Our distributors in orthopaedic goods ask for a walking aid for older people who still walk unaided but tire soon. It is a hip exoskeleton for both legs, worn over the clothes, that helps each thigh forward as the foot leaves the ground.

1. Volume: 20,000 a year.
2. It has no motor and nothing to charge.
3. With the thigh 18 to 30 degrees behind upright, each hip gets at least 1.5 N m forward on the lowest of three levels and 2.2 N m on the highest, and never more than 3.5 N m. This must hold whether the belt sits level or tipped forward by up to 20 degrees.
4. Seated, with the thigh level, the wearer feels no push.
5. The thigh can move from 30 degrees back to 110 forward, 25 inward and 40 outward.
6. It fits waists of 850 to 1,100 mm and thighs of 370 to 540 mm round. The thigh fastening sits 350 to 410 mm below the hip joint, and the set length holds against 100 N.
7. The wearer changes the level by hand with the aid on.
8. It weighs at most 1,050 g and stands out at most 65 mm beyond the belt's widest part, to pass armrests and coats.
9. Someone will open the thigh fastening while standing or in mid-step. Nothing may break.
10. The hard parts at the hips come off the belt without tools, so that it can be washed.
11. Use is daily and outdoors, with lint, sweat and light rain, at 5,000 steps a day for two years.
12. We mould plastics, press and machine metal, and sew. Suppliers offer castings, forgings, sintered parts, springs, tube work, composites, rubber, textiles and standard components.

The designer's answer:

**What a trailing leg can give back**

With no power on board, the help has to come from the leg. The thigh loads a spring as it trails, and the spring returns the work in the swing. The belt's tilt complicates this, because the mechanism only knows the angle between thigh and belt. I call that the hip angle: the thigh's angle plus the tilt. Toe-off then covers hip angles from 30 back to 2 forward, and sitting covers 90 to 110 forward.

A torsion spring on the hip axis is the obvious start. If it gives 2.5 N m at 18 degrees back and nothing at 30 forward, its rate is 0.052 N m per degree. Seated, 60 degrees past its rest, it pushes the knee down with 3.1 N m. A 20 degree tilt also shifts the help by 1 N m. It fails needs 3 and 4.

So I use a compression spring and a plate cam. Torque is spring force times the cam's rise per radian, and I can choose the rise. It peaks at 8.8 mm per radian and falls to 5.5 at 30 degrees back, as the spring's force grows. From 64 to 114 degrees forward the cam dwells, so a seated wearer feels nothing. Total lift is 10.5 mm.

The spring has 3 mm wire, 18 mm outside diameter and 7.5 active coils, which gives 32.6 N/mm. The levels are preloads of 0.6, 2.2 and 3.8 mm. On the highest, at 6 degrees back, (7.4 + 3.8) × 32.6 = 364 N, and times 7.65 mm that is 2.8 N m. The lowest level is weakest at 2 degrees forward: 223 N × 8.4 mm = 1.9 N m.

**Holding 467 N beside the hip**

At full lift on the highest level the spring presses with 14.3 × 32.6 = 467 N. It is then 35.2 mm long and solid at 28.5. Even standing still with the belt level it presses with over 300 N, and a plastic housing would creep under that. Two 2 mm aluminium plates, 18 mm apart, therefore carry the whole force from the shaft's bearings to the spring's far end. The painted ABS shells carry none of it. The plates are narrowest beside the hole for the spring's end block, where 467 N over 17.6 mm² gives 27 MPa.

A 12 mm roller on a needle bearing follows the cam, held in an acetal slider that runs in slots in the plates. If the spring's line passed through the hip axis, the cam would push the slider sideways with about 128 N at the steepest part of the rise. I run the line 5.5 mm under the axis, and that falls to 48 N.

An M5 screw in the end block sets the preload, two turns per level, with a knob at the housing's tip. A ball clicks into a flute once a turn, and rings on the knob show the level. Spring and screw in one line make the housing long, so I point it backward from the hip and 28 degrees down.

**When the strap is let go**

A cuff that came free while standing, with the belt level on the highest level, would get 1.5 J from the spring. Past 114 degrees the cam rises again by 6.2 mm, which can take back up to 1.4 J, and the leg's weight takes the rest. Released at 18 degrees back it would get 2.4 J and reach a rubber buffer. I estimate 5.2 N m there and design the leg for 5.5.

Released at 30 degrees back it would get 2.9 J, beyond that case, and fly at an estimated 6 to 8 m/s. So the strap keeps the cuff even when it is opened. A piece of the belt's stiff 38 mm band, folded double, is sewn across each tail's end once the strap is through the cuff, and the cuff's slots are only 27 by 5 mm. On a thigh of 370 mm, one opened tail runs out by 200 mm and lets the cuff 100 mm forward, about 15 degrees. From 30 degrees back on the highest level the spring then gives it ½ × 32.6 × (13.9² − 12.3²) N mm, or 0.7 J. With both tails open it is 200 mm, about 30 degrees, and 1.4 J. The price is that the wearer sits down and puts each foot through a loop, which opens to about 770 mm.

**From the hip to the thigh**

The arm is 7075-T6, 3 by 12 mm, and sits on a keyed hexagon of the shaft beside the cam. At its shield holes 5.5 N m gives 78 MPa. A moulded knuckle fits on it with two pegs 20.5 mm apart, each carrying about 225 N.

The thigh also swings sideways. A fork with its own pin would add pieces and width, so the rod itself is the hinge pin: 7 mm in a 7.2 mm bore. A cross pin in a slot keeps it in. Three bends take the rod from the side of the hip to the front of the thigh.

With the leg at its longest, the rod sees 4.5 N m at the knuckle's mouth, or 135 MPa against a yield of about 240 for 6061-T6. A steel rod of equal stiffness would be 5.3 mm thick and weigh 64 g instead of 38, with over 300 MPa in it.

The rod's end slides in a moulded sleeve. A sprung ball finds six holes 16 mm apart, and a screwed collar closes a split collet on the rod. The cuff tilts 15 degrees each way on the sleeve and carries a 25 mm loop-tape strap with hook tabs.

**Belt and making**

The pad is die-cut foam between laser-cut fabrics. A stiff 38 mm band is bar-tacked to it, and each moulded hip bracket hooks over this band with two sprung clips. A fingertip opens them. The clips can go between other tacks, which sets the hip axis 200 to 335 mm round from the spine.

At 40,000 sleeves, cuff plates and pairs of carrier plates a year, tooling is the natural choice. Plastics are moulded, plates and arms blanked, and the cam and roller sintered, hardened and ground. The shaft, screw and end block are headed from wire. Bearings, pins, screws, standoffs, buckle, keepers and edge binding are bought. There are no cables or hoses.

The spring cartridge is built first. With the cam on its dwell and the knob at the lowest level, the spring presses with only 20 N, so slider, spring and screw are laid in as one stack before the second plate goes on. The cartridge goes into the base and the cover closes over it. The leg is built separately and screwed to the arm, then the bracket to the housing. Two of the four cover screws are reached through holes in the bracket, so the cover comes off with the bracket in place.

**Against the brief**

- Need 1, volume: met by the choice of processes.
- Need 2, no power: met.
- Need 3, help: 1.9 N m at least on the lowest level, 2.5 on the highest, 2.8 at most. These are before friction, so to be tested. The highest level can lose only 0.3 N m to friction and spring tolerance; if their sum is more, its preload must grow.
- Need 4, seated: met; the dwell covers 90 to 110 degrees.
- Need 5, movement: met, with 36 back, 130 forward at full tilt, 35 inward and 50 outward. Above 114 degrees of hip angle the braking rise pushes back, with about 2 N m at 130 on the highest level. A very high step will feel it.
- Need 6, fit: the belt is drawn at about 830 mm and has 166 mm of spare webbing rolled up on each side, so 1,100 is met. The strap closes on thighs of 330 to 600 mm and sits about 340 to 420 mm below the hip: met. The 100 N grip is to be tested, once the collar torque it takes is worked out, as is the bracket's fixed curve on large waists, where its bends may need opening.
- Need 7, level: to be tested. I estimate up to 0.16 N m at a 12 mm knob while standing, which is stiff for fingertips. It turns more easily seated. If older hands can't manage it standing, the knob must be thicker.
- Need 8, mass and width: met, with 920 g and just over 50 mm.
- Need 9, let go: to be tested. The opened strap keeps the cuff, which gets 0.7 J with one tail open and 1.4 J with both. In the 2.4 J case I sized the leg for, the braking rise leaves the buffer 1 J at most. And the strap stops it more sharply than the buffer would, from an estimated 4 m/s, or over 5 with both tails open, and there is no catch or off setting. The strap should be opened seated or with a hand on the sleeve. Not everyone will do that, so opening it at 30 degrees back on the highest level has to be tested on a dummy thigh of 370 mm, which leaves the strap most slack, for the jerk on the arm, the rod, the sewn stops and the thigh. That jerk has to be worked out first; if it is too much, the strap needs a stretching length or the hip a catch. Whether older wearers manage the loops also has to be tried.
- Need 10, washing: met; the clips open by hand.
- Need 11, duty: not yet met. That is 1.8 million strides a leg, with the spring on the highest level reaching about 755 MPa at 18 degrees back and 830 at 30. The wire's grade and any shot-peening have yet to be chosen, by a fatigue sum. A shield that turns with the arm covers only part of the slot against lint, and the housing isn't sealed against rain. The slot needs a full cover, and the bare steel shaft, cam and bearings more than grease against rust.
- Need 12, making: met; we mould, press, machine and sew, and suppliers offer the rest: forged, sintered, wound, bent, rubber and standard parts.

The help also fades early. Upright with the belt well tipped, the wearer gets far less than at toe-off. I accept that because longer help would give a released leg still more energy.

design.py (build123d, millimetres) builds the pieces and their assembly, and ends with product, the parts list, where each made piece names the folder of its shop programs. Its other words: bodies: what moves as one, the first standing still; joins: how the copies of a body hold; joints: a tree, each at 0 in the pose drawn; stops: copies that meet at the end of a range; followers: pushed along until they touch; springs: their two ends; order: each copy with the way it comes from, and how far; show: about six seconds of the product at work; stands: false if it is held, hung or bolted down; mounted: what a wall, door or bench holds; yearly: how many are made in a year; spec: the ratings, loads, sizes and flows of such a product; drives: what moves each axis; tools: tool points with their payload. Part 1 of 3:

FILE: design.py
"""Unpowered hip walking aid for both legs: belt, two spring pods, two rods, two thigh cuffs."""

import functools
import math
from collections import namedtuple

from build123d import *


# The wearer faces +x. Handed pieces are drawn for the left side and mirrored.
# ---- Pose
WAIST_HEIGHT, BELT_PITCH = 484, 24  # the belt's middle above the lowest strap
POSE = {"right": dict(hip=-8, spread=-4, tilt=13), "left": dict(hip=30, spread=2, tilt=2)}
HIP_BACK, HIP_FORWARD = 36, 150  # flexion, from the thigh square to the belt: the thigh's angle plus the belt's pitch
SPREAD_IN, SPREAD_OUT = 45, 65  # the thigh 35 in and 50 out: more than a hip can do
CUFF_TILT = 15
STANCE, CROSSED = 8, 100  # the spread at which one thigh passes the other; the lift at which it crosses over it
DRAFT = 1

# ---- Belt: each side of its plan is (bearing from straight ahead, distance from the middle, corner radius after it)
WAIST = [(10, 118, 45), (36, 126, 80), (80, 146, 55), (128, 134, 84), (180, 104, 0)]
PAD_GAP = 33  # from the buckle's middle to each end of the pad
PAD_TOP, PAD_FRONT_BOTTOM, PAD_HIP_BOTTOM = 36, -37, -57
PAD_NOSE, PAD_NOSE_DROP, PAD_DEEPEN = 62, -2, (120, 200)
LINING_T, FOAM_T, COVER_T = 0.5, 5, 0.5
PAD_T = LINING_T + FOAM_T + COVER_T
BINDING_D = 9
WEB_W, WEB_T = 38, 1.2  # standard 38 mm webbing
BAND_TOP, BAND_BOTTOM, BAND_LIFT = WEB_W / 2, -WEB_W / 2, 9.6  # upper band and waist webbing are one rail for the clips
BAND_LEAD, WEB_LAP = 17, 24  # band ahead of the front clip's middle, webbing behind it
LOWER_BAND_W, LOWER_BAND_RUN = 32, 106
RIB_PITCH, FURROW_R, FURROW_DEPTH = 4, 2, 0.25  # both bands come woven with cross ribs
TRIM_W, TRIM_T, TRIM_AT, TRIM_ENDS = 4, 0.8, 24, (-20, 5)  # the seam tape of each front panel, from behind the buckle to the hip
LAYER_GAP, PILE, PINCH = 0.2, 0.4, 0.1  # between bands; between the turns of one strap; under the buckle's lock bar
BUCKLE_X, BUCKLE_HALF, BUCKLE_H, BUCKLE_T, BUCKLE_SEAM, SOCKET_L = 133, 38, 45, 12, 17, 39
BUCKLE_NOTCH_R, BUCKLE_BEVEL = 15, 1
BAR_W, BAR_T, WRAP_BAR = 5, 3, (28.5, 3)  # a ladder lock on each half: the lock bar at its end, the wrap bar further in and raised
WEB_CORNER, ROLL_AT, ROLL_LENGTH, ROLL_FOLDS = 18, -7, 23, 5  # let out, the belt closes on 1200
KEEPER_W, KEEPER_WALL = 8, 1.6

# ---- Hip bracket: x back, y up, z outboard, about the hip axis
PIVOT = (29, 180, -53)  # in the belt
TOE_IN, POD_DROOP = 10, 28
BRACKET_T, BRACKET_BENDS = 3, (40, 40)
BRACKET_OUTLINE = [(-84, 71, 0), (-84, 33, 0), (-72, 23, 40), (-44, -24, 60), (-18, -44, 30), (30, -38, 30), (54, 2, 60), (80, 42, 0), (80, 84, 0), (68, 85, 5),
                   (40, 43, 12), (10, 47, 40), (-14, 46, 30), (-34, 36, 14), (-60, 54, 90)]
FRONT_CLIP_AT, REAR_CLIP_AT = 15, -33  # along the belt from the foot of each side's normal
CLIP_W, CLIP_TOP, CLIP_BOTTOM, CLIP_T = 27, 31, -33, 3.3
WINDOW_W, TONGUE_W, TONGUE_T = 19.6, 16.6, 2.2
HOOK_LAP, HOOK_LAND, HOOK_LEAD, PRESS_TAB = 0.8, 2, 7.5, 9.5  # the hook shuts the channel and laps into the window; lengths from the band's edge
CLIP_RIB_W, CLIP_RIB_H = 2.2, 3
MOUNT_SPIGOT_D, MOUNT_SPIGOT_H, ACCESS_D = 7, 2, 6.5

# ---- Pod: x toward the tip, y up, z outboard, the seam at z = 0
POD_R, POD_TIP, POD_BACK, POD_WALL = 44, 103, 16.5, 2.1
# x, width above the axis, width below it
POD_PLAN = [(0, 44, 44), (15, 42.6, 41.6), (30, 38.2, 33.6), (45, 32.3, 25), (60, 25.8, 18.7), (75, 19.4, 14.9), (90, 13.9, 12.1), (103, 10, 10)]
# at the same x: the face's share of the width, crown height, height of the face's edge, step under that edge, upright rim, slope at the flank's top
COVER_ROWS = [(0.56, 22.3, 20.8, 2.2, 4.5, 38), (0.56, 22, 20.4, 1.7, 4.7, 38), (0.57, 21.2, 19.3, 1, 5, 38), (0.58, 20, 17.6, 0.6, 5.2, 38),
              (0.6, 18.3, 15.4, 0.4, 5, 39), (0.64, 16.1, 12.8, 0.4, 4.5, 41), (0.68, 13.3, 9.9, 0.4, 3.6, 43), (0.7, 10, 7.1, 0.4, 2.6, 45)]
BASE_ROWS = [(0.72, 21, 15.6, 0.4, 4.5, 36), (0.72, 20.8, 15.5, 0.4, 4.8, 36), (0.72, 20.2, 15.2, 0.4, 5.4, 36), (0.71, 19.2, 14.5, 0.4, 5.8, 37),
             (0.7, 17.8, 13.4, 0.4, 5.6, 39), (0.7, 15.9, 11.9, 0.4, 5, 42), (0.7, 13.3, 9.7, 0.4, 3.6, 44), (0.7, 10, 7.1, 0.4, 2.6, 45)]
SCOOP_R, SCOOP_FLOOR, SCOOP_END, SCOOP_SLOPE = 18.5, 19, 75, 50
LIP_INSET, LIP_H, LIP_PLAY = 1.1, 1.5, 0.15
COVER_SCREWS = [(16, 22), (36, 24), (64, 14.3), (46, -17)]
COVER_BOSS_D, COVER_BOSS_END, PILOT_TOP, WELL_D, WELL_FLOOR = 6, -3, 11.5, 6.2, 2
TAPPING_D, TAPPING_L, TAPPING_PILOT, TAPPING_CLEAR = 2.9, 9.5, 2.4, 3.2
SLOT_DEPTH, SLOT_OVER = 6.8, (11, 22)  # past the arm at its rear and its front stop

# ---- Spring cartridge
SPRING_OFFSET = 5.5  # the spring's line runs from the knob to this far under the hip axis, so the cam hardly pushes the slider sideways
PLATE_T, PLATE_GAP, PLATE_HUB, PLATE_TAIL, SPRING_WINDOW = 2, 18, 13, 4.5, 6.6
CLINCH_EAR, SCREW_EAR = 8, 5.6  # a clinch standoff M4 wants 8 to the edge
SPACER_RADII, SPACER_D, THIRD_SPACER = (31, 25, 28), 7.1, 24  # rear stop, front stop, third; clinch standoff M4
MOUNT_SCREW_L, PLATE_SCREW_L = 22, 6  # the first reaches 5.5 past a standoff's 8 of plain bore
M4_CLEAR, DOWEL_AT, DOWEL_D = 4.5, (44, 9), 3
BEARING_BORE, BEARING_D, BEARING_W, FLANGE_D, FLANGE_T = 8, 16, 5, 18, 1.1  # F688ZZ
BEARING_SEAT = 15.99  # M7
HEX_AF, HEX_L, JOURNAL_D, SHAFT_COLLAR_D, END_PLAY = 9, 8.5, 8.01, 12, 0.4  # journals m5
HEX_PLAY = 0.16  # of arm and cam on the headed hexagon; the spring keeps the arm on one flank
CAM_BORE, CAM_SEAT = 8.3, 8.33  # both ground; pressed home, the cam clamps the arm against the collar
CAM_T, CAM_NOSE, CAM_NOSE_REACH, CAM_BACK = 6, 2, 3, 10
# The cam's two flanks, each from the dwell between them outward: flexion, and the roller's rise in mm a radian.
CAM_RISE = [(64, 0), (30, 7.5), (6, 8.8), (-18, 6.5), (-30, 5.5), (-42, 0)]  # an even torque at toe-off, whether the belt is level or pitched
CAM_BRAKE = [(114, 0), (120, 8.5), (HIP_FORWARD, 13.5)]  # the spring takes back the work of a leg that is let go
ROLLER_HOME, ROLLER_D, ROLLER_BORE, FORK_GAP = 15.5, 12, 7.98, 8.6
NEEDLE_BORE, NEEDLE_D, NEEDLE_W, ROLLER_PIN_D, ROLLER_PIN_SEAT = 4.03, 8, 8, 4, 3.94  # drawn cup HK0408
GUIDE_W, GUIDE_PLAY, GUIDE_NOSE, SLIDER_FACE, SLIDER_FLANGE, OVERTRAVEL = 8, 0.2, 4, 9.5, 3, 0.3
SLIDER_FLATS, SLIDER_CORNERS = PLATE_GAP - 0.3, 22  # the slider's flange, across its flats and its corners
SPRING_WIRE, SPRING_D, SPRING_COILS, SPRING_FREE = 3, 18, 7.5, 49.5  # ends closed and ground: solid at 28.5, and 35 long on strong at full lift
SPIGOT_D, SPIGOT_L, SEAT_D, SEAT_T, SEAT_POCKET = 11.6, 4, 17, 2, 2.8
PRELOAD, LEVEL_STEP = 2.2, 1.6  # medium; weak and strong lie two turns either way
ADJUSTER_D, ADJUSTER_PITCH, ADJUSTER_HEAD_D, ADJUSTER_HEAD_H, THRUST_LAND, THRUST_CONE = 5, 0.8, 8, 3, 2.5, 0.5
KNURL_D, KNURL_L, KNOB_BORE, KNOB_DRILL = 3.88, 10, 3.8, 11
BLOCK_D, TRUNNION_D, TRUNNION_HOLE, RELIEF_D, RELIEF_L = 9, 4.45, 4.6, 5.3, 2  # the relief takes the thread's run-out
BUFFER_D, REAR_BUFFER_D, BUFFER_BORE = 13, 10, 7
SHIELD_R, SHIELD_T, SHIELD_FLANGE, SHIELD_AHEAD, SHIELD_PEGS, PEG_D = 37.2, 1.6, 4.7, 85, (26, 33.5), 3
PEG_PLAY, PEG_HEAD_D, PEG_HEAD_H = 0.15, 4.4, 0.7
BALL_D, DETENT_WIRE, DETENT_D, DETENT_COILS, DETENT_FREE, DETENT_FITTED, DETENT_X = 3, 0.4, 2.8, 4, 5.3, 4, 92
KNOB_D, KNOB_OUT, KNOB_NECK_D, KNOB_NECK_L, KNOB_EDGE = 12, 10, 10, 10, 2.5
FLUTE_DEPTH, FLUTE_L, RING_W, RING_DEPTH = 1.25, 8, 0.6, 0.5
CROSS_PIN_D, STOP_PIN_D = 2.5, 3

# ---- Leg: x back, y up the thigh, z outboard, about the hip axis
ARM_T, ARM_W, ARM_HUB, ARM_LEAN = 3, 12, 10, 22
ROOT_LEAD, JOG_AT, JOG_ANGLE, JOG_R = 10, 35, 50, 6  # inside the pod the arm is cranked forward round the rear buffer
KNUCKLE_AT, KNUCKLE_DIP = (-24, -64), 21
BARREL_D, BARREL_BACK, BARREL_L, NOSE_D, NOSE_L, BARREL_STAND = 12, 4, 23, 10, 5, 6.6
FIN_TOP, FIN_FACE, KNUCKLE_SCREWS = 10, 1.8, [(-0.5, 7), (-17, 7)]
KNUCKLE_PEGS, KNUCKLE_PEG_D = [(0, 0.6), (-20.5, 0.6)], 3.5  # they carry the hip's torque
FOOT_TOP, FOOT_BOTTOM, FOOT_TIP = 11.3, -4, -26
NOSE_LUG_H, NOSE_LUG_T = 3, 2.6
ROD_D, ROD_PLAY, ROD_BEND_R, ROD_PIN_AT = 7, 0.2, 50, 10
ROD_BENDS = [(60, -63, 42), (41, 35, 41), (16, 73, 44)]  # feed, turn, bend
ROD_LAST_FEED, SLEEVE_YAW = 139, 9

# ---- Sleeve: x forward, z up the rod, from its lower end
SLEEVE_D, SLEEVE_BORE, SLEEVE_L, BORE_DRAFT = 15, 10.4, 122, 0.55  # the bore at its waist, where two cores meet
HOLE_D, HOLE_FIRST, HOLE_PITCH, HOLE_COUNT, HOLE_SET = 2.5, 22, 16, 6, 4
WING_T, WING_HALF, WING_SWEEP, WING_H, SHOULDER_H, WING_EDGE, WING_BLEND = 3, 20, 27, 33, 52, 1, 2
COLLAR_THREAD, COLLAR_PITCH, COLLAR_GRIP = 17, 2, 11  # a coarse thread that stands on the tube, so the collar's crests clear tube and pin
THREAD_DEPTH, THREAD_ANGLE, THREAD_PLAY = 0.9, 60, 0.15
COLLAR_FLOOR, COLLAR_RELIEF = 14.5, 3  # the floor stays clear of the sleeve when the collet is tight
COLLAR_D, COLLAR_H, COLLAR_TOP_D, COLLAR_NECK, COLLAR_WING, COLLAR_RIB = 22, 23, 13, 3, 2.4, 2.6
COLLET_D, COLLET_TIP_D, COLLET_H, COLLET_SPIGOT, COLLET_SLIT, COLLET_LAND = 14, 10.4, 6.5, 3, 1.2, 2.8
PLUG_D, PLUG_SOCKET, PLUG_BALL, PLUG_L, PLUG_CROWN = 10.3, 8, 3.5, 16, 0.2  # the crown is the draft of the gated end
CUFF_PIVOT, CUFF_LUG_R, SLEEVE_LUG_W, CUFF_LUG_W, LUG_HOLE_D = (-9.6, 17), 3, 9, 3.3, 2.7

# ---- Cuff: x forward, z up the thigh, about its pivot
CUFF_T, CUFF_FACE, CUFF_KNEE, CUFF_BEND_R = 3, -1.7, 24, 14
EAR_IN, EAR_OUT, EAR_H, EAR_SLOT, EAR_EDGE = 20.6, 41, 35, (29, 34), 1  # the slot lets strap and tab through, but not the strap's stop
STRAP_W, STRAP_T = 25, 2  # standard 25 mm loop tape, double-faced: pile on both sides
TAB_T, TAB_WRAP, TAB_TIP, TAB_NOSE = 1, 40, 14, 10  # hook tape under each tail
STRAP_STOP_T, STRAP_STOP_WRAP = 2 * WEB_T, 6  # the belt's stiff band, folded double, across each tail's end
THIGH_HALF, THIGH_DEPTH, THIGH_BENDS, STRAP_TAIL = 72, 164, (62, 70), 42
REAR_PAD_T, REAR_PAD_H, REAR_PAD_WRAP, REAR_PAD_NOSE = 3, 52, 78, 26
CUFF_PAD_T, CUFF_PAD_W = 4, 38

# ---- Worked out from the sizes
PLATE_FACE = PLATE_GAP / 2
PLATE_BACK = PLATE_FACE + PLATE_T
BEARING_FACE = PLATE_FACE - FLANGE_T
HUB_TOP = BEARING_FACE - END_PLAY
ARM_Z = -(CAM_T + ARM_T) / 2
ARM_BEARING = -90 - ARM_LEAN
ROOT_BEARING = ARM_BEARING - ROOT_LEAD  # the hexagon's key lies along it
ARM_IN_POD, ROOT_IN_POD = POD_DROOP + ARM_BEARING, POD_DROOP + ROOT_BEARING
BUFFER_LEADS = [math.degrees(math.asin((ARM_W + d) / 2 / r)) for d, r in zip((REAR_BUFFER_D, BUFFER_D), SPACER_RADII)]
SPACER_ANGLES = [ROOT_IN_POD + HIP_BACK + BUFFER_LEADS[0], ROOT_IN_POD - HIP_FORWARD - BUFFER_LEADS[1], THIRD_SPACER]
FLEXION = {side: BELT_PITCH + pose["hip"] for side, pose in POSE.items()}
LINE_TILT = math.degrees(math.asin(SPRING_OFFSET / POD_TIP))
LINE = Rot(0, 0, LINE_TILT) * Pos(0, -SPRING_OFFSET)  # in the pod: x along the spring
SEAT_X = ROLLER_HOME + SLIDER_FACE + SPRING_FREE - PRELOAD
HEAD_X = SEAT_X + SEAT_T - SEAT_POCKET + ADJUSTER_HEAD_H
BLOCK_X = HEAD_X + LEVEL_STEP + BLOCK_D / 2
KNOB_X = BLOCK_X + BLOCK_D / 2 + LEVEL_STEP
KNOB_L = POD_TIP + KNOB_OUT - KNOB_X
ADJUSTER_L = KNOB_X - HEAD_X
LEVEL_RINGS = [POD_TIP - KNOB_X + k * LEVEL_STEP for k in (-1, 0, 1)]
BALL_SEAT = math.sqrt(BALL_D**2 - (DETENT_D - 2 * DETENT_WIRE) ** 2) / 2
KNOB_BALL = KNOB_NECK_D / 2 - FLUTE_DEPTH + BALL_D / math.sqrt(2)
BORE_FLARE = math.tan(math.radians(BORE_DRAFT))
LENGTH_BALL = SLEEVE_BORE / 2 + abs(HOLE_FIRST + HOLE_SET * HOLE_PITCH - SLEEVE_L / 2) * BORE_FLARE - math.sqrt(BALL_D**2 - HOLE_D**2) / 2
ROD_END = HOLE_FIRST + HOLE_SET * HOLE_PITCH + PLUG_BALL
ROD_Z = ARM_Z + ARM_T / 2 + BARREL_STAND
COLLAR_SEAT = COLLAR_GRIP + 1
COLLAR_Z, COLLAR_TURNS = SLEEVE_L - COLLAR_SEAT, math.ceil(COLLAR_SEAT / COLLAR_PITCH)
BRIDGE_HALF = EAR_EDGE + (-CUFF_PIVOT[0] - SLEEVE_D / 2 - EAR_EDGE - (CUFF_FACE - EAR_EDGE) * math.cos(math.radians(CUFF_TILT))) / math.sin(math.radians(CUFF_TILT))  # its round edges stop the tilt
CLIP_INSIDE = BAND_LIFT + 2 * WEB_T + LAYER_GAP


def polar(radius, angle):
    return Vector(radius * math.cos(math.radians(angle)), radius * math.sin(math.radians(angle)))


def on_line(x, y=0.0):
    point = (LINE * Pos(x, y)).position
    return point.X, point.Y


def cam_lift(flexion):
    """How far the roller stands out from its place on the dwell."""
    lift = 0
    for rows in (CAM_RISE, CAM_BRAKE):
        for (start, first), (end, last) in zip(rows, rows[1:]):
            share = min(max((flexion - start) / (end - start), 0), 1)
            lift += math.radians(abs(end - start)) * share * (first + (last - first) * share / 2)
    return lift


SPACERS = [polar(r, a) for r, a in zip(SPACER_RADII, SPACER_ANGLES)]
CAM_LIFT = cam_lift(-HIP_BACK)

# ---------------------------------------------------------------- paths and outlines

Path = namedtuple("Path", "start heading moves")  # a move: straight length, then radius and angle of a bend, + to the left
Ribbon = namedtuple("Ribbon", "path thickness edges")  # edges: (low, high), or a function of the distance from the nearer end


def path_through(points):
    """Straights and bends through corners (x, y, radius)."""
    corners = [Vector(*p[:2]) for p in points]
    ways = [b - a for a, b in zip(corners, corners[1:])]
    headings = [math.degrees(math.atan2(w.Y, w.X)) for w in ways]
    turns = [(b - a + 180) % 360 - 180 for a, b in zip(headings, headings[1:])] + [0]
    radii = [p[2] for p in points[1:-1]] + [0]
    cuts = [0] + [r * math.tan(math.radians(abs(t)) / 2) for r, t in zip(radii, turns)]
    return Path(corners[0], headings[0], [(w.length - a - b, r, t) for w, a, b, r, t in zip(ways, cuts, cuts[1:], radii, turns)])


def path_length(path):
    return sum(run + radius * math.radians(abs(turn)) for run, radius, turn in path.moves)


def station(path, distance):
    """Point and heading at that distance along the path."""
    point, heading = path.start, path.heading
    for run, radius, turn in path.moves:
        step = min(run, distance) if turn else distance
        point, distance = point + polar(step, heading), distance - step
        if turn:
            side = math.copysign(90, turn)
            swing = math.copysign(min(abs(turn), math.degrees(distance / radius)), turn)
            point = point + polar(radius, heading + side) - polar(radius, heading + swing + side)
            heading, distance = heading + swing, distance - radius * math.radians(abs(swing))
        if distance < 1e-9:
            break
    return point, heading


def beside(path, distance, offset):
    point, heading = station(path, distance)
    return point + polar(offset, heading + 90)


def path_edges(path, offset=0.0):
    edges, done = [], 0
    for run, radius, turn in path.moves:
        arc = radius * math.radians(abs(turn))
        a, b, m, c = (beside(path, done + d, offset) for d in (0, run, run + arc / 2, run + arc))
        edges += ([Edge.make_line(a, b)] if run > 1e-6 else []) + ([Edge.make_three_point_arc(b, m, c)] if arc else [])
        done += run + arc
    return edges


def strip(path, thickness):
    """The plan of a wall of that thickness about the path."""
    ends = [Edge.make_line(*(beside(path, d, k * thickness / 2) for k in (1, -1))) for d in (0, path_length(path))]
    return upward(Face(Wire(path_edges(path, thickness / 2) + path_edges(path, -thickness / 2) + ends)))


def upward(face):
    return face if face.normal_at().Z > 0 else -face


def rounded(points):
    """A closed outline through corners (x, y, radius)."""
    corners, edges = [Vector(*p[:2]) for p in points], []
    for k, (x, y, radius) in enumerate(points):
        here = corners[k]
        back, on = (corners[k - 1] - here).normalized(), (corners[(k + 1) % len(points)] - here).normalized()
        half = math.radians(back.get_angle(on)) / 2
        reach = radius / math.tan(half)
        edges.append((here + back * reach, here + (back + on).normalized() * (radius / math.sin(half) - radius), here + on * reach, radius))
    lines = [Edge.make_line(a[2], b[0]) for a, b in zip(edges, edges[1:] + edges[:1]) if (a[2] - b[0]).length > 1e-6]
    return upward(Face(Wire(lines + [Edge.make_three_point_arc(*e[:3]) for e in edges if e[3]])))


def belted(wheels):
    """The outline of a belt laid anticlockwise round wheels (x, y, radius); a negative radius lies outside it."""
    runs = []
    for (x0, y0, r0), (x1, y1, r1) in zip(wheels, wheels[1:] + wheels[:1]):
        normal = math.degrees(math.atan2(y1 - y0, x1 - x0) - math.acos((r0 - r1) / math.hypot(x1 - x0, y1 - y0)))
        runs.append((Vector(x0, y0) + polar(r0, normal), Vector(x1, y1) + polar(r1, normal)))
    arcs = [Edge.make_tangent_arc(a[1], a[1] - a[0], b[0]) for a, b in zip(runs, runs[1:] + runs[:1])]
    return upward(Face(Wire([Edge.make_line(*run) for run in runs] + arcs)))


def box_outline(x0, x1, y0, y1, radius=0.0):
    return rounded([(x0, y0, radius), (x1, y0, radius), (x1, y1, radius), (x0, y1, radius)])


def meet(one, two):
    """Where two sides (bearing, distance) cross."""
    a, b = polar(1, one[0]), polar(1, two[0])
    det = a.X * b.Y - a.Y * b.X
    return (one[1] * b.Y - two[1] * a.Y) / det, (two[1] * a.X - one[1] * b.X) / det


def on_side(side, along):
    point = polar(side[1], side[0]) + polar(along, side[0] + 90)
    return point.X, point.Y, 0


def both_halves(points):
    return points + [(x, -y, r) for x, y, r in reversed(points)]


def ribbon_spots(length, nose):
    """Distances along a ribbon, close together at its round ends."""
    end = [nose * (1 - math.cos(math.radians(a))) for a in range(0, 91, 9)]
    count = round((length - 2 * nose) / 9)
    return end + [nose + (length - 2 * nose) * k / count for k in range(1, count)] + [length - d for d in reversed(end)]


def ribbon_edges(ribbon, distance):
    return ribbon.edges(min(distance, path_length(ribbon.path) - distance)) if callable(ribbon.edges) else ribbon.edges


def ribbon_limits(ribbon, nose, grow=0.0):
    """A body wider than the ribbon, whose top and bottom are the ribbon's two edges."""
    length, sections = path_length(ribbon.path), []
    for d in [-1] + ribbon_spots(length, nose)[1:-1] + [length + 1]:
        inside = min(max(d, 0), length)
        point, heading = station(ribbon.path, inside)
        low, high = ribbon_edges(ribbon, d)
        point, out = point + polar(d - inside, heading), polar(ribbon.thickness / 2 + 2, heading + 90)
        sections.append(Wire.make_polygon([point + out * k + Vector(0, 0, z) for k, z in ((1, low - grow), (-1, low - grow), (-1, high + grow), (1, high + grow))]))
    return Solid.make_loft(sections)


def furrows(ribbon):
    """The centres of the furrows between the ribs on a band's outer face."""
    length = path_length(ribbon.path)
    count = round(length / RIB_PITCH)
    return [beside(ribbon.path, length * k / count, FURROW_DEPTH - FURROW_R - ribbon.thickness / 2) for k in range(1, count)]


def make_ribbon(ribbon, nose=30, grow=0.0, ribbed=False):
    low, high = (-80, 80) if callable(ribbon.edges) else ribbon.edges
    with BuildPart() as part:
        with BuildSketch(Plane.XY.offset(low)):
            add(strip(ribbon.path, ribbon.thickness))
            if ribbed:
                with Locations(furrows(ribbon)):
                    Circle(FURROW_R, mode=Mode.SUBTRACT)
        extrude(amount=high - low)
        if callable(ribbon.edges):
            add(ribbon_limits(ribbon, nose, grow), mode=Mode.INTERSECT)
    return part.part


def round_end(distance, nose, blunt=3):
    """The share of its full height that a pad has near its end."""
    return math.sqrt(1 - (1 - min((distance + blunt) / (nose + blunt), 1)) ** 2)


def ease(value, start, end):
    share = min(max((value - start) / (end - start), 0), 1)
    return share * share * (3 - 2 * share)


# ---------------------------------------------------------------- belt


def waist_sides(offset):
    """The belt's sides at that offset from the wearer."""
    return [(a, h + offset, r + offset) for a, h, r in WAIST]


def waist_corners(sides):
    return [(*meet(a, b), a[2]) for a, b in zip(sides, sides[1:])]


def pad_edges(distance):
    share = round_end(distance, PAD_NOSE)
    bottom = PAD_FRONT_BOTTOM + (PAD_HIP_BOTTOM - PAD_FRONT_BOTTOM) * ease(distance, *PAD_DEEPEN)
    return PAD_NOSE_DROP + (bottom - PAD_NOSE_DROP) * share, PAD_NOSE_DROP + (PAD_TOP - PAD_NOSE_DROP) * share


def pad_layer(under, thickness):
    sides = waist_sides(under + thickness / 2)
    along = (PAD_GAP - polar(WAIST[0][1], WAIST[0][0]).Y) / math.cos(math.radians(WAIST[0][0]))
    return Ribbon(path_through(both_halves([on_side(sides[0], along)] + waist_corners(sides))), thickness, pad_edges)


def band_path(along, under):
    """under: what lies between the wearer and the band at the front clip, the hip, the rear clip and the back."""
    sides = [(a, h + offset + WEB_T / 2, r + min(offset, under[1]) + WEB_T / 2) for (a, h, r), offset in zip(WAIST[1:], under)]
    return path_through(both_halves([on_side(sides[0], FRONT_CLIP_AT + along)] + waist_corners(sides)))


def trim_path():
    front, hip = waist_sides(PAD_T + TRIM_T / 2)[1:3]
    return path_through([on_side(front, TRIM_ENDS[0]), *waist_corners([front, hip]), on_side(hip, TRIM_ENDS[1])])


def lower_band_edges(distance):
    """It starts on the upper band and has dropped clear of it at the rear clip."""
    top = BAND_TOP - (WEB_W + PILE) * ease(distance, 0, LOWER_BAND_RUN)
    return top - LOWER_BAND_W, top


def webbing_path():
    """From the left bracket under the buckle's lock bar, round its wrap bar, and out again between the lock bar and itself, to the roll of spare length.
    The belt's pull presses the tail on the lock bar with 0.65 of itself, which holds 0.42 of it; the two wraps leave 0.30 to hold."""
    bearing, distance, _ = side = waist_sides(BAND_LIFT + 1.5 * WEB_T)[1]
    fold, layer, tight = (BAR_T + WEB_T) / 2, WEB_T + PILE, 1.5 * WEB_T
    back, bar, over = (bearing, distance + layer), BUCKLE_HALF - BAR_W + BAR_T / 2, fold + WEB_T + PINCH
    apart, rise = math.hypot(bar - WRAP_BAR[0], WRAP_BAR[1]), math.degrees(math.atan2(WRAP_BAR[1], bar - WRAP_BAR[0]))
    up, down = (rise + math.degrees(math.asin(r / apart)) for r in (over - fold, 2 * fold))
    lead = path_through([on_side(side, FRONT_CLIP_AT + WEB_LAP), (*meet((0, BUCKLE_X - over), side), WEB_CORNER), (BUCKLE_X - over, bar, 0)])
    lock = [(lead.moves[1][0], over, up), (math.sqrt(apart**2 - (over - fold) ** 2), fold, 180 - up + down), (math.sqrt(apart**2 - 4 * fold**2), fold, -down)]
    tail = path_through([(BUCKLE_X - fold, bar, 0), (*meet((0, BUCKLE_X - fold), back), WEB_CORNER), on_side(back, ROLL_AT)])
    roll = [(ROLL_LENGTH if k else tail.moves[1][0], tight + layer * (ROLL_FOLDS - 1 - k) / 2, -180) for k in range(ROLL_FOLDS)] + [(ROLL_LENGTH - 2, 0, 0)]
    return Path(lead.start, lead.heading, [lead.moves[0], *lock, tail.moves[0], *roll])


LINING = pad_layer(0, LINING_T)
FOAM = pad_layer(LINING_T, FOAM_T)
COVER = pad_layer(LINING_T + FOAM_T, COVER_T)
UPPER_BAND = Ribbon(band_path(-BAND_LEAD, (BAND_LIFT, PAD_T, BAND_LIFT, PAD_T)), WEB_T, (BAND_BOTTOM, BAND_TOP))
LOWER_BAND = Ribbon(band_path(WEB_LAP + LAYER_GAP, (BAND_LIFT + WEB_T, PAD_T + WEB_T, PAD_T, PAD_T)), WEB_T, lower_band_edges)
TRIM = Ribbon(trim_path(), TRIM_T, (-TRIM_W / 2, TRIM_W / 2))
WEBBING = Ribbon(webbing_path(), WEB_T, (-WEB_W / 2, WEB_W / 2))
ROLL_T = (ROLL_FOLDS + 4) * WEB_T + ROLL_FOLDS * PILE


def make_belt_lining():
    return make_ribbon(LINING, PAD_NOSE)


def make_belt_foam():
    return make_ribbon(FOAM, PAD_NOSE)


def make_belt_cover():
    return make_ribbon(COVER, PAD_NOSE)


def make_upper_band():
    return make_ribbon(UPPER_BAND, ribbed=True)


def make_lower_band():
    return make_ribbon(LOWER_BAND, ribbed=True)


def make_seam_tape():
    return make_ribbon(TRIM)


def make_waist_webbing():
    return make_ribbon(WEBBING)


def make_binding():
    """One rolled edge all round the pad; its two ends meet behind the buckle."""
    pad = pad_layer(0, PAD_T)
    length = path_length(pad.path)
    end = [PAD_NOSE * (1 - math.cos(math.radians(a))) for a in (20, 33, 45, 56, 68, 79)]
    spots = end + [PAD_NOSE + (length - 2 * PAD_NOSE) * k / 46 for k in range(47)] + [length - d for d in end[::-1]]
    low, high = ([(d, ribbon_edges(pad, d)[k]) for d in spots] for k in (0, 1))
    seam = [(0, PAD_NOSE_DROP + 0.1), (0, PAD_NOSE_DROP + 10), *high, *[(length, PAD_NOSE_DROP + z) for z in (7, -7)], *low[::-1], (0, PAD_NOSE_DROP - 10), (0, PAD_NOSE_DROP - 0.1)]
    points = [station(pad.path, d)[0] + Vector(0, 0, z) for d, z in seam]
    rings = []
    for k, (d, _) in enumerate(seam):
        way, out = (points[min(k + 1, len(seam) - 1)] - points[max(k - 1, 0)]).normalized(), polar(1, station(pad.path, d)[1] + 90)
        rings.append(Wire.make_circle(BINDING_D / 2, Plane(points[k], x_dir=out - way * out.dot(way), z_dir=way)))
    with BuildPart() as binding:
        add(Solid.make_loft(rings))
        add(make_ribbon(pad, PAD_NOSE, 0.4), mode=Mode.SUBTRACT)
    return binding.part


def make_buckle_socket():
    """Dual-adjust side-release buckle for 38 mm webbing: x toward the plug, y up, z outward."""
    end = BUCKLE_SEAM - SOCKET_L
    with BuildPart() as socket:
        with BuildSketch():
            add(box_outline(end, BUCKLE_SEAM, -BUCKLE_H / 2, BUCKLE_H / 2, 2))
        extrude(amount=BUCKLE_T / 2, both=True)
        fillet(socket.edges().filter_by(Axis.X), 1.9)
        with Locations((BUCKLE_SEAM, 0)):
            Box(2 * (SOCKET_L - 2), BUCKLE_H - 5, BUCKLE_T - 4.4, mode=Mode.SUBTRACT)
        with Locations((-5, BUCKLE_H / 2 + 7), (-5, -BUCKLE_H / 2 - 7)):
            Cylinder(BUCKLE_NOTCH_R, BUCKLE_T, mode=Mode.SUBTRACT)
            with Locations(Plane.XY.offset(BUCKLE_T / 2 - BUCKLE_BEVEL - 1), Plane.XY.rotated((180, 0, 0)).offset(BUCKLE_T / 2 - BUCKLE_BEVEL - 1)):
                Cone(BUCKLE_NOTCH_R - 1, BUCKLE_NOTCH_R + BUCKLE_BEVEL + 1, BUCKLE_BEVEL + 2, align=(Align.CENTER, Align.CENTER, Align.MIN), mode=Mode.SUBTRACT)
        add(buckle_ladder(-1, end + 1.5))
    return socket.part


def buckle_ladder(way, root):
    with BuildPart() as ladder:
        with BuildSketch(Plane.XZ.offset(-BUCKLE_H / 2 + 0.3), Plane.XZ.offset(WEB_W / 2 + 0.5)):
            add(rounded([(root, -4.5, 0), (way * (BUCKLE_HALF + 1), -4, 2.5), (way * (BUCKLE_HALF + 1), 3.5, 2.5), (way * WRAP_BAR[0], 5.4, 12), (root, 5, 0)]))
        extrude(amount=(BUCKLE_H - WEB_W) / 2 - 0.8)
        with BuildSketch(Plane.XZ):
            with Locations((way * (BUCKLE_HALF - BAR_W / 2), 0)):
                SlotOverall(BAR_W, BAR_T)
            with Locations((way * WRAP_BAR[0], WRAP_BAR[1])):
                Circle(BAR_T / 2)
        extrude(amount=WEB_W / 2 + 1, both=True)
    return ladder.part


def make_buckle_plug():
    root = BUCKLE_SEAM + 0.3
    with BuildPart() as plug:
        with BuildSketch():
            add(box_outline(root, root + 4, -BUCKLE_H / 2, BUCKLE_H / 2, 1))
        extrude(amount=BUCKLE_T / 2 - 0.5, both=True)
        add(buckle_ladder(1, root + 3))
        with BuildSketch():
            add(rounded([(root + 1, 15, 0), (root + 1, 18.5, 0), (5, 18.5, 0), (5, 21, 0.5), (-6, 21, 14), (-18, 15.5, 1), (-17, 13, 1), (-4, 15.5, 10)]))
            mirror(about=Plane.XZ)
            add(box_outline(-16, root + 1, -2.5, 2.5, 1))
        extrude(amount=BUCKLE_T / 2 - 2.2, both=True)
    return plug.part


def make_keeper():
    with BuildPart() as keeper:
        with BuildSketch():
            RectangleRounded(ROLL_T + 2 * KEEPER_WALL, WEB_W + 2 * KEEPER_WALL, 2.2)
            RectangleRounded(ROLL_T - 0.08, WEB_W - 0.08, 0.1, mode=Mode.SUBTRACT)
        extrude(amount=KEEPER_W / 2, both=True)
        fillet(keeper.edges().filter_by(Plane.XY), 0.5)
    return keeper.part


# ---------------------------------------------------------------- hip bracket

BELT = Pos(0, 0, WAIST_HEIGHT) * Rot(0, BELT_PITCH, 0)
HIP = Plane(PIVOT, x_dir=polar(1, 180 - TOE_IN), z_dir=polar(1, 90 - TOE_IN))
CLIPS = [(WAIST[1], FRONT_CLIP_AT), (WAIST[3], REAR_CLIP_AT)]


def clip_plane(side, along, offset=0.0):
    """In the hip's frame, at a clip: x out of the belt, y up from the webbing's middle, z along the belt."""
    origin = HIP.to_local_coords(Vector(on_side((side[0], side[1] + offset), along)))
    out = HIP.to_local_coords(HIP.origin + polar(1, side[0]))
    return Plane(origin, x_dir=out, z_dir=out.cross(Vector(0, 1, 0)))


def bracket_path(offset):
    """The bracket's plan in the hip's x and z, offset from its inner face."""
    hub = (90, offset - POD_BACK - BRACKET_T)
    planes = [clip_plane(*clip, CLIP_INSIDE + offset) for clip in CLIPS]
    front, rear = [(math.degrees(math.atan2(p.x_dir.Z, p.x_dir.X)), p.origin.dot(p.x_dir)) for p in planes]
    ends = [p.origin + p.z_dir * k * 45 for p, k in zip(planes, (1, -1))]
    return path_through([(ends[0].X, ends[0].Z, 0), (*meet(front, hub), BRACKET_BENDS[0] + offset), (*meet(hub, rear), BRACKET_BENDS[1] + offset), (ends[1].X, ends[1].Z, 0)])


def clip_span(clip, width, low, high, radius):
    """A clip's feature of that width, as the mould sees it along z."""
    plane = clip_plane(*clip, CLIP_INSIDE + CLIP_T / 2)
    half = width / 2 * plane.x_dir.Z
    return Pos(0, 0, plane.origin.Z) * box_outline(plane.origin.X - half, plane.origin.X + half, plane.origin.Y + low, plane.origin.Y + high, radius)


def drawn(face, back, front, taper=DRAFT):
    """A prism along z about that face, which narrows toward +z by the taper."""
    grow = math.tan(math.radians(taper))
    ends = [Pos(0, 0, z) * face.outer_wire().offset_2d(-z * grow, kind=Kind.INTERSECTION) for z in (-back, front)]
    return Solid.make_loft(ends, ruled=True)


def along_belt(clip, corners):
    """A clip's profile (out of the belt, up), run along the belt."""
    plane = clip_plane(*clip)
    return Solid.extrude(plane.offset(-30) * rounded(corners), plane.z_dir * 60)


def clip_window(clip):
    return drawn(clip_span(clip, WINDOW_W, BAND_BOTTOM - PRESS_TAB - 1, BAND_TOP + 0.5, 1), 18, 18, -DRAFT)


def hood_pocket(clip):
    """It keeps the hood's walls even."""
    back, floor = BAND_LIFT - TONGUE_T - 1, CLIP_INSIDE - 0.2
    profile = [(back, BAND_TOP + 2.5, 0), (floor, BAND_TOP + 2.8, 0.5), (floor, CLIP_TOP - 3.3, 2), (back, CLIP_TOP - 2.4, 0)]
    return along_belt(clip, profile) & drawn(clip_span(clip, CLIP_W - 6, BAND_TOP, CLIP_TOP, 1), 22, 22)


def make_clip(clip):
    back, face = BAND_LIFT - TONGUE_T, CLIP_INSIDE + CLIP_T
    hood = face - back
    with BuildPart() as part:
        add(along_belt(clip, [(CLIP_INSIDE, CLIP_BOTTOM - 2, 0), (face, CLIP_BOTTOM - 2, 0), (face, CLIP_TOP - 0.5, hood - 1), (back, CLIP_TOP, 0), (back, BAND_TOP + 0.3, 0), (CLIP_INSIDE, BAND_TOP + 0.1, 0)]))
        with BuildPart():
            add(along_belt(clip, [(face - 1, CLIP_BOTTOM + 1, 0), (face + CLIP_RIB_H - 1, CLIP_BOTTOM + 12, 20), (face + CLIP_RIB_H, CLIP_TOP + 1, hood), (back, CLIP_TOP + 2, 0), (back, CLIP_TOP - 1, 0), (face - 1, BAND_TOP + 1, 0)]))
            add(drawn(clip_span(clip, CLIP_W - 2 * CLIP_RIB_W - 1.6, CLIP_BOTTOM - 9, CLIP_TOP + 9, 1), 22, 22, -DRAFT), mode=Mode.SUBTRACT)
        add(drawn(clip_span(clip, CLIP_W, CLIP_BOTTOM, CLIP_TOP + 6, 2), 22, 22), mode=Mode.INTERSECT)
        add([clip_window(clip), hood_pocket(clip)], mode=Mode.SUBTRACT)
        with BuildPart():  # sprung tongue behind the band; a fingertip through the window presses its hook and tab back
            tab, crest = BAND_BOTTOM - PRESS_TAB, CLIP_INSIDE + HOOK_LAP
            add(along_belt(clip, [(back, tab, 0), (BAND_LIFT - 0.6, tab + 0.1, 0), (BAND_LIFT, BAND_BOTTOM - HOOK_LEAD, 0), (crest, BAND_BOTTOM - HOOK_LAND, 0.5), (crest, BAND_BOTTOM - 0.25, 0),
                                  (BAND_LIFT, BAND_BOTTOM - 0.1, 0), (BAND_LIFT, BAND_TOP + 1, 0), (back, BAND_TOP + 1, 0)]))
            add(drawn(clip_span(clip, TONGUE_W, tab - 2, BAND_TOP + 3, 1), 18, 6), mode=Mode.INTERSECT)
    return part.part


def bracket_limits():
    return drawn(Pos(0, 0, -40) * rounded(BRACKET_OUTLINE), 50, 28)


@functools.cache
def make_left_bracket():
    mounts = [Vector(s).rotate(Axis.Z, -POD_DROOP) for s in SPACERS]
    with BuildPart() as bracket:
        with BuildSketch(Plane.XZ):
            add(strip(bracket_path(BRACKET_T / 2), BRACKET_T))
        extrude(amount=110, both=True)
        add(bracket_limits(), mode=Mode.INTERSECT)
        for clip in CLIPS:
            add(clip_window(clip), mode=Mode.SUBTRACT)
            add(make_clip(clip))
        with BuildSketch(Plane.XY.offset(-POD_BACK)):
            with Locations(mounts):
                Circle(MOUNT_SPIGOT_D / 2)
        extrude(amount=MOUNT_SPIGOT_H, taper=DRAFT)
        with Locations([m + Vector(0, 0, -POD_BACK) for m in mounts]):
            Cylinder(M4_CLEAR / 2, 4 * BRACKET_T, mode=Mode.SUBTRACT)
        hidden = [tuple(Vector(at).rotate(Axis.Z, -POD_DROOP)) for at in COVER_SCREWS[:2]]  # the cover comes off with the bracket on
        add([post(at, ACCESS_D, -POD_BACK - 4 * BRACKET_T, 0, -DRAFT) for at in hidden], mode=Mode.SUBTRACT)
    return bracket.part


def other_hand(piece, about=Plane.XY):
    with BuildPart() as part:
        add(piece.mirror(about))
    return part.part


def make_right_bracket():
    return other_hand(make_left_bracket())


# ---------------------------------------------------------------- pod shells


def between(rows, x):
    """The row at x, on smooth curves that leave the first row level."""
    xs = [row[0] for row in POD_PLAN]
    k = min(max(i for i, at in enumerate(xs) if at <= x), len(xs) - 2)
    step = xs[k + 1] - xs[k]
    t, values = (x - xs[k]) / step, []
    for column in zip(*rows):
        slope = lambda i: 0 if i == 0 else (column[min(i + 1, len(xs) - 1)] - column[i - 1]) / (xs[min(i + 1, len(xs) - 1)] - xs[i - 1])
        values.append((1 + 2 * t) * (1 - t) ** 2 * column[k] + t * (1 - t) ** 2 * step * slope(k) + t * t * (3 - 2 * t) * column[k + 1] + t * t * (t - 1) * step * slope(k + 1))
    return values


def pod_widths(x, inset):
    before, here, after = (between(POD_PLAN, abs(x + step))[1:] for step in (-0.5, 0, 0.5))
    return [w - inset * math.hypot(1, b - a) for a, w, b in zip(before, here, after)]


def pod_section(rows, x, inset):
    """Across a shell at x, above the axis and below it: the flank, the step and half the crowned face."""
    share, crown, edge, step, rim, slope = between(rows, x)
    outer, inner = pod_widths(x, 0), pod_widths(x, inset)
    crown, edge, step = (crown - inset, edge - 0.8 * inset, step) if not inset else (crown - inset, edge - 0.8 * inset - step + 0.4, 0.4)
    flanks, corners = [], []
    for way, full, width in zip((1, -1), outer, inner):
        face = share * full - 0.55 * inset
        foot = Vector(x, way * (face + 0.3 + 0.25 * step), edge - step)
        lean = polar(0.35 * math.hypot(width - face, edge), -slope)
        rise = rim * (1 - inset / edge / 1.5)
        corners.append(Vector(x, way * face, edge))
        flanks.append([Edge.make_bezier((x, way * width, 0), (x, way * (width - 0.04 * rise), rise), foot + Vector(0, way * lean.X, lean.Y), foot), Edge.make_line(foot, corners[-1])])
    half, sag = (corners[0].Y - corners[1].Y) / 2, crown - edge
    apex = (corners[0] + corners[1]) / 2 + Vector(0, 0, sag)
    knee = (half**2 + sag**2) / half / 2
    return [flank + [Edge.make_bezier(corner, apex + Vector(0, way * knee, 0), apex)] for way, flank, corner in zip((1, -1), flanks, corners)]


@functools.cache
def pod_body(half, inset=0.0):
    """The solid of the cover or the base, standing on the seam, or what lies inset within it."""
    rows = COVER_ROWS if half == "cover" else BASE_ROWS
    sections = []
    for k in range(19):
        upper, lower = pod_section(rows, (POD_TIP - inset) * k / 18, inset)
        sections.append(Wire([*upper, *lower[::-1], Edge.make_line(lower[0] @ 0, upper[0] @ 0)]))
    upper, _ = pod_section(rows, 0, inset)
    profile = Face(Wire([*upper, Edge.make_line(upper[-1] @ 1, (0, 0, 0)), Edge.make_line((0, 0, 0), upper[0] @ 0)]))
    with BuildPart() as body:
        revolve(profile, Axis.Z, 180)
        add(Solid.make_loft(sections))
        with BuildSketch(Plane.XZ):  # the tip's face leans back for the draft
            add(rounded([(POD_TIP - inset - 0.1, -1, 0), (POD_TIP + 5, -1, 0), (POD_TIP + 5, 20, 0), (POD_TIP - inset - 0.7, 20, 0)]))
        extrude(amount=20, both=True, mode=Mode.SUBTRACT)
        if half == "base":
            split(bisect_by=Plane.XY.offset(POD_BACK - inset), keep=Keep.BOTTOM)
        elif inset:
            split(bisect_by=Plane.XY.offset(SCOOP_FLOOR - inset), keep=Keep.BOTTOM)
    return body.part if half == "cover" else body.part.mirror(Plane.XY)


def pod_plan(inset, end):
    """The seam's outline, inset, up to x = end."""
    xs = [end * k / 16 for k in range(17)]
    sides = [Edge.make_spline([(x, way * pod_widths(x, inset)[k]) for x in xs]) for k, way in enumerate((1, -1))]
    return upward(Face(Wire([*sides, Edge.make_three_point_arc(sides[0] @ 0, (inset - POD_R, 0), sides[1] @ 0), Edge.make_line(sides[0] @ 1, sides[1] @ 1)])))


def post(at, diameter, z0, z1, taper=DRAFT):
    """A drafted round, of that diameter at z0, that narrows toward z1."""
    return Solid.make_cone(diameter / 2, diameter / 2 - abs(z1 - z0) * math.tan(math.radians(taper)), abs(z1 - z0), Plane((at[0], at[1], z0), z_dir=(0, 0, z1 - z0)))


def pin_rib(way):
    """One in each shell: between them the roller's pin can't walk out of the slider."""
    top = Plane((ROLLER_HOME, 0, way * (PLATE_BACK + 0.4)), x_dir=(1, 0, 0), z_dir=(0, 0, way))
    return LINE * top.location * drawn(box_outline(-2, CAM_LIFT + 2, -0.55, 0.55, 0.3), 0, 9, -DRAFT / 2)


def knob_opening():
    return LINE * Solid.make_cylinder(KNOB_D / 2 + 0.3, 30, Plane((POD_TIP - 5, 0, 0), z_dir=(1, 0, 0)))


@functools.cache
def make_left_pod_cover():
    with BuildPart() as cover:
        add(pod_body("cover"))
        add(pod_body("cover", POD_WALL), mode=Mode.SUBTRACT)
        with BuildSketch(Plane.XY.offset(SCOOP_FLOOR)):  # the scoop runs out toward the tip
            add(belted([(0, 0, SCOOP_R), (SCOOP_END, 1, 6)]))
        extrude(amount=5, taper=-SCOOP_SLOPE, mode=Mode.SUBTRACT)
        with BuildSketch(Plane.XY.offset(-LIP_H)):  # lapped seam
            add(pod_plan(LIP_INSET, POD_TIP - 6))
            add(pod_plan(POD_WALL - 0.1, POD_TIP - 5), mode=Mode.SUBTRACT)
        extrude(amount=LIP_H + 0.5)
        with BuildPart():  # screw bosses
            add([post(at, COVER_BOSS_D, COVER_BOSS_END, 20, -DRAFT / 2) for at in COVER_SCREWS])
            add(pin_rib(1))
            add([post(at, COVER_BOSS_D + 3, 0, COVER_BOSS_END - 1, 0.1) for at in COVER_SCREWS], mode=Mode.SUBTRACT)
            add(pod_body("cover", POD_WALL / 2), mode=Mode.INTERSECT)
        add([post(at, COVER_BOSS_D, COVER_BOSS_END, 0, -DRAFT / 2) for at in COVER_SCREWS])
        add([post(at, TAPPING_PILOT, COVER_BOSS_END, PILOT_TOP, 0.5) for at in COVER_SCREWS], mode=Mode.SUBTRACT)
        add(knob_opening(), mode=Mode.SUBTRACT)
    return cover.part


def make_right_pod_cover():
    return other_hand(make_left_pod_cover())


def arm_slot():
    ends = [ARM_IN_POD + HIP_BACK + SLOT_OVER[0], ARM_IN_POD - HIP_FORWARD - SLOT_OVER[1]]
    angles = [ends[0] + (ends[1] - ends[0]) * k / 6 for k in range(7)]
    corners = [(*tuple(polar(60, a))[:2], 0) for a in angles] + [(*tuple(polar(POD_R - 9, a))[:2], 0) for a in angles[::-1]]
    return Solid.extrude_taper(Pos(0, 0, 1) * rounded(corners), (0, 0, -1 - SLOT_DEPTH), 2)


def screw_wells():
    return [post(at, WELL_D, COVER_BOSS_END - WELL_FLOOR, -POD_BACK - 2, -DRAFT) for at in COVER_SCREWS]

@functools.cache
def make_left_pod_base():
    floor = POD_WALL - POD_BACK
    spring_foot = -KNOB_BALL - BALL_SEAT - DETENT_FITTED
    with BuildPart() as base:
        add(pod_body("base"))
        add(pod_body("base", POD_WALL), mode=Mode.SUBTRACT)
        with BuildSketch():  # rebate for the cover's lip
            add(pod_plan(LIP_INSET - LIP_PLAY, POD_TIP - 5.5))
        extrude(amount=-LIP_H - LIP_PLAY, mode=Mode.SUBTRACT)
        add(arm_slot(), mode=Mode.SUBTRACT)
        with BuildPart():  # screw wells, seats, pilot and dowel for the cartridge, and the detent's pocket
            add([post(at, WELL_D + 3, COVER_BOSS_END, -POD_BACK, -DRAFT) for at in COVER_SCREWS])
            add([post(tuple(at), MOUNT_SPIGOT_D + 3, -PLATE_BACK, -POD_BACK, -DRAFT) for at in SPACERS])
            add(post((0, 0), BEARING_D + 3.4, -PLATE_BACK - 0.3, -POD_BACK, -DRAFT))
            add(post(DOWEL_AT, DOWEL_D + 1, -PLATE_BACK, -POD_BACK, -DRAFT))
            add(post(on_line(DETENT_X), BALL_D + 2.8, -KNOB_NECK_D / 2 - 0.3, -POD_BACK, -DRAFT))
            add(pin_rib(-1))
            add(pod_body("base", POD_WALL / 2), mode=Mode.INTERSECT)
        add(post(DOWEL_AT, DOWEL_D - 0.25, -PLATE_BACK, -PLATE_FACE - 0.3, 3))
        add(post((0, 0), BEARING_D + 0.3, -PLATE_BACK, floor), mode=Mode.SUBTRACT)
        add(post(on_line(DETENT_X), BALL_D + 0.25, -KNOB_NECK_D / 2, spring_foot, 0.5), mode=Mode.SUBTRACT)
        add(screw_wells(), mode=Mode.SUBTRACT)
        add([post(at, TAPPING_CLEAR, COVER_BOSS_END, -POD_BACK / 2, -DRAFT) for at in COVER_SCREWS], mode=Mode.SUBTRACT)
        add([post(tuple(at), MOUNT_SPIGOT_D + 0.4, -POD_BACK, -POD_BACK + MOUNT_SPIGOT_H + 0.2) for at in SPACERS], mode=Mode.SUBTRACT)
        add([post(tuple(at), M4_CLEAR, -PLATE_BACK, -POD_BACK, -DRAFT) for at in SPACERS], mode=Mode.SUBTRACT)
        add(knob_opening(), mode=Mode.SUBTRACT)
    return base.part


def make_right_pod_base():
    return other_hand(make_left_pod_base())


# ---------------------------------------------------------------- spring cartridge

# Cam, needle bearing, slider, seat and adjuster are greased for life.

GUIDE_SLOT = (ROLLER_HOME - GUIDE_NOSE - OVERTRAVEL, ROLLER_HOME + CAM_LIFT + SLIDER_FACE + OVERTRAVEL, (GUIDE_W + GUIDE_PLAY) / 2)


def make_carrier_plate(spacer_hole, ear, shaving):
    """The slider's slot runs on as a window, which keeps the spring 0.5 clear of the plate. shaving: what the punch leaves on the slot's sides."""
    rear, front, third = [(s.X, s.Y, ear) for s in SPACERS]
    start, end, guide = GUIDE_SLOT
    window_end = SEAT_X + LEVEL_STEP + 1
    slot = [(start, guide - shaving, 1), (end, guide - shaving, 0.4), (end + 2, SPRING_WINDOW / 2, 0), (window_end, SPRING_WINDOW / 2, 2)]
    upper_well, *_, lower_well = [(*at, -WELL_D / 2 - 2.3) for at in COVER_SCREWS]
    with BuildPart() as plate:
        with BuildSketch():
            add(belted([(0, 0, PLATE_HUB), rear, lower_well, (*on_line(window_end - 3), SPRING_WINDOW / 2 + 1.5 * PLATE_T), (*on_line(BLOCK_X), PLATE_TAIL), third, upper_well, front]))
            add(LINE * rounded(both_halves(slot)), mode=Mode.SUBTRACT)
        extrude(amount=PLATE_T / 2, both=True)
        Hole(BEARING_SEAT / 2)
        with Locations(SPACERS):
            Hole(spacer_hole / 2)
        with Locations(DOWEL_AT):
            Hole(DOWEL_D / 2)
        with Locations(on_line(BLOCK_X)):
            Hole(TRUNNION_HOLE / 2)
    return plate.part


def make_inner_plate(shaving=0.0):
    return make_carrier_plate(SPACER_D, CLINCH_EAR, shaving)


def make_outer_plate(shaving=0.0):
    return make_carrier_plate(M4_CLEAR, SCREW_EAR, shaving)


def turned(corners):
    """A round piece about z, from corners (radius, z) or (radius, z, edge radius)."""
    with BuildPart() as part:
        with BuildSketch(Plane.XZ):
            add(rounded([(*c, 0)[:3] for c in corners]))
        revolve(axis=Axis.Z)
    return part.part


def make_ring(bore, outside, length, edge=0.0):
    r = outside / 2
    return turned([(bore / 2, 0), (r, 0, edge), (r, length, edge), (bore / 2, length)])


def make_bearing_inner():
    return make_ring(BEARING_BORE, 10.2, BEARING_W)


def make_bearing_outer():
    r, lip = BEARING_D / 2, 6.8
    return turned([(5.15, 0.3), (lip, 0.3), (lip, 0), (FLANGE_D / 2, 0), (FLANGE_D / 2, FLANGE_T), (r, FLANGE_T), (r, BEARING_W, 0.3), (lip, BEARING_W), (lip, BEARING_W - 0.3), (5.15, BEARING_W - 0.3)])


def make_shaft():
    r, end, collar = JOURNAL_D / 2, BEARING_FACE + BEARING_W, ARM_Z - ARM_T / 2
    with BuildPart() as shaft:
        add(turned([(0, -end), (r - 0.5, -end), (r, 0.8 - end), (r, -BEARING_FACE), (SHAFT_COLLAR_D / 2, -BEARING_FACE, 0.3), (SHAFT_COLLAR_D / 2, collar, 0.3),
                    (CAM_SEAT / 2, collar), (CAM_SEAT / 2, HUB_TOP - 0.6), (r, HUB_TOP), (r, end - 0.8), (r - 0.5, end), (0, end)]))
        with BuildSketch(Plane.XY.offset(collar)):
            add(keyed_hexagon())
        extrude(amount=HEX_L)
    return shaft.part


def cam_flank(rows):
    """Where the roller touches, along one flank."""
    first, last, points = rows[0][0], rows[-1][0], []
    step = 2 if last > first else -2
    for flexion in range(first, last + step, step):
        roller = Vector(ROLLER_HOME + cam_lift(flexion), -SPRING_OFFSET)
        pole = Vector(0, math.degrees((cam_lift(flexion) - cam_lift(flexion - 0.001)) / 0.001))
        points.append((roller + (pole - roller).normalized() * ROLLER_D / 2).rotate(Axis.Z, LINE_TILT - ROOT_IN_POD + flexion))
    return Edge.make_spline(points)


def cam_outline():
    """The left cam, with the key on +x: the rise, the dwell for sitting and the braking ramp. Its back, between the two noses, touches nothing."""
    rise, brake = cam_flank(CAM_RISE), cam_flank(CAM_BRAKE)
    middle = (rise @ 0 + brake @ 0).normalized()
    dwell = Edge.make_three_point_arc(rise @ 0, middle * (rise @ 0).length, brake @ 0)
    noses = [flank @ 1 + (flank % 1) * CAM_NOSE_REACH for flank in (rise, brake)]
    heel = (noses[0].normalized() + noses[1].normalized()).normalized() * CAM_BACK
    back = path_through([(p.X, p.Y, r) for p, r in ((rise @ 1, 0), (noses[0], CAM_NOSE), (heel, CAM_BACK), (noses[1], CAM_NOSE), (brake @ 1, 0))])
    return upward(Face(Wire([rise, dwell, brake, *path_edges(back)])))


def keyed_corners(play=0.0):
    """A hexagon without its corner on +x: arm and cam go on the shaft one way only."""
    flat = (HEX_AF + play) / 2
    key = flat * math.tan(math.radians(15))
    return [(flat, key), *[tuple(polar(2 * flat / math.sqrt(3), 60 * k))[:2] for k in range(1, 6)], (flat, -key)]


def keyed_hexagon(play=0.0, corner=0.0):
    return rounded([(x, y, corner) for x, y in keyed_corners(play)])


def cam_hole():
    return keyed_hexagon(HEX_PLAY, 0.5)


@functools.cache
def make_left_cam():
    with BuildPart() as cam:
        with BuildSketch():
            add(cam_outline())
            add(cam_hole(), mode=Mode.SUBTRACT)
        extrude(amount=CAM_T / 2, both=True)
        with BuildSketch(Plane.XY.offset(CAM_T / 2)):
            Circle(SHAFT_COLLAR_D / 2 + 0.5)
            Circle(CAM_BORE / 2, mode=Mode.SUBTRACT)
        extrude(amount=HUB_TOP - CAM_T / 2)
    return cam.part


def make_right_cam():
    return other_hand(make_left_cam(), Plane.XZ)


def make_roller():
    return make_ring(ROLLER_BORE, ROLLER_D, NEEDLE_W)


def make_needle_bearing():
    return make_ring(NEEDLE_BORE, NEEDLE_D, NEEDLE_W, 0.4)


def fork_gap():
    nose, back, half = -GUIDE_NOSE - 1, SLIDER_FACE - SLIDER_FLANGE, FORK_GAP / 2
    return rounded([(nose, -half - 0.15, 0), (back, -half, 0.5), (back, half, 0.5), (nose, half + 0.15, 0)])


def make_slider(moulded=False):
    """moulded: as it leaves the mould, with the pin's hole small for the reamer."""
    face, back = SLIDER_FACE, SLIDER_FACE - SLIDER_FLANGE
    with BuildPart() as slider:
        with BuildSketch():
            add(box_outline(-GUIDE_NOSE, face, -GUIDE_W / 2, GUIDE_W / 2, 1.2))
        extrude(amount=PLATE_BACK - 0.2, both=True, taper=DRAFT / 2)
        chamfer([edge for k in (0, -1) for edge in slider.edges().group_by(Axis.Z)[k]], 0.3)
        with BuildSketch(Plane.XZ):
            add(fork_gap())
        extrude(amount=GUIDE_W, both=True, mode=Mode.SUBTRACT)
        with BuildPart():  # the flange's flats run on the plates beside their slots, and keep the spring off the windows' edges
            with BuildSketch():
                add(rounded([(back, 0, 0), (face, 0, 0), (face, SPIGOT_D / 2 - 1.6, 0), (face + SPIGOT_L, SPIGOT_D / 2 - 1.5, 0), (face + SPIGOT_L, SPIGOT_D / 2 - 0.1, 0.6),
                             (face, SPIGOT_D / 2, 0), (face, SLIDER_CORNERS / 2, 0), (back + 0.3, SLIDER_CORNERS / 2, 0)]))
            revolve(axis=Axis.X)
            with BuildSketch():
                add(box_outline(0, face + SPIGOT_L + 1, -SLIDER_FLATS / 2, SLIDER_FLATS / 2))
            extrude(amount=SLIDER_FLATS / 2, both=True, taper=DRAFT, mode=Mode.INTERSECT)
        with BuildSketch(Plane.XY.offset(PLATE_BACK), Plane.XY.rotated((180, 0, 0)).offset(PLATE_BACK)):
            add(box_outline(ROLLER_PIN_D / 2 + 1.6, back + 0.4, -2.2, 2.2, 0.8))
        extrude(amount=-(PLATE_BACK - FORK_GAP / 2 - 2), taper=DRAFT, mode=Mode.SUBTRACT)
        Hole(ROLLER_PIN_SEAT / 2 - 0.22 * moulded)
    return slider.part


def make_spring(side):
    return make_ring(SPRING_D - 2 * SPRING_WIRE, SPRING_D, spring_length(side))


def spring_length(side):
    return round(SPRING_FREE - PRELOAD - cam_lift(FLEXION[side]), 2)


def make_right_spring():
    return make_spring("right")


def make_left_spring():
    return make_spring("left")


def make_detent_spring():
    return make_ring(DETENT_D - 2 * DETENT_WIRE, DETENT_D, DETENT_FITTED)
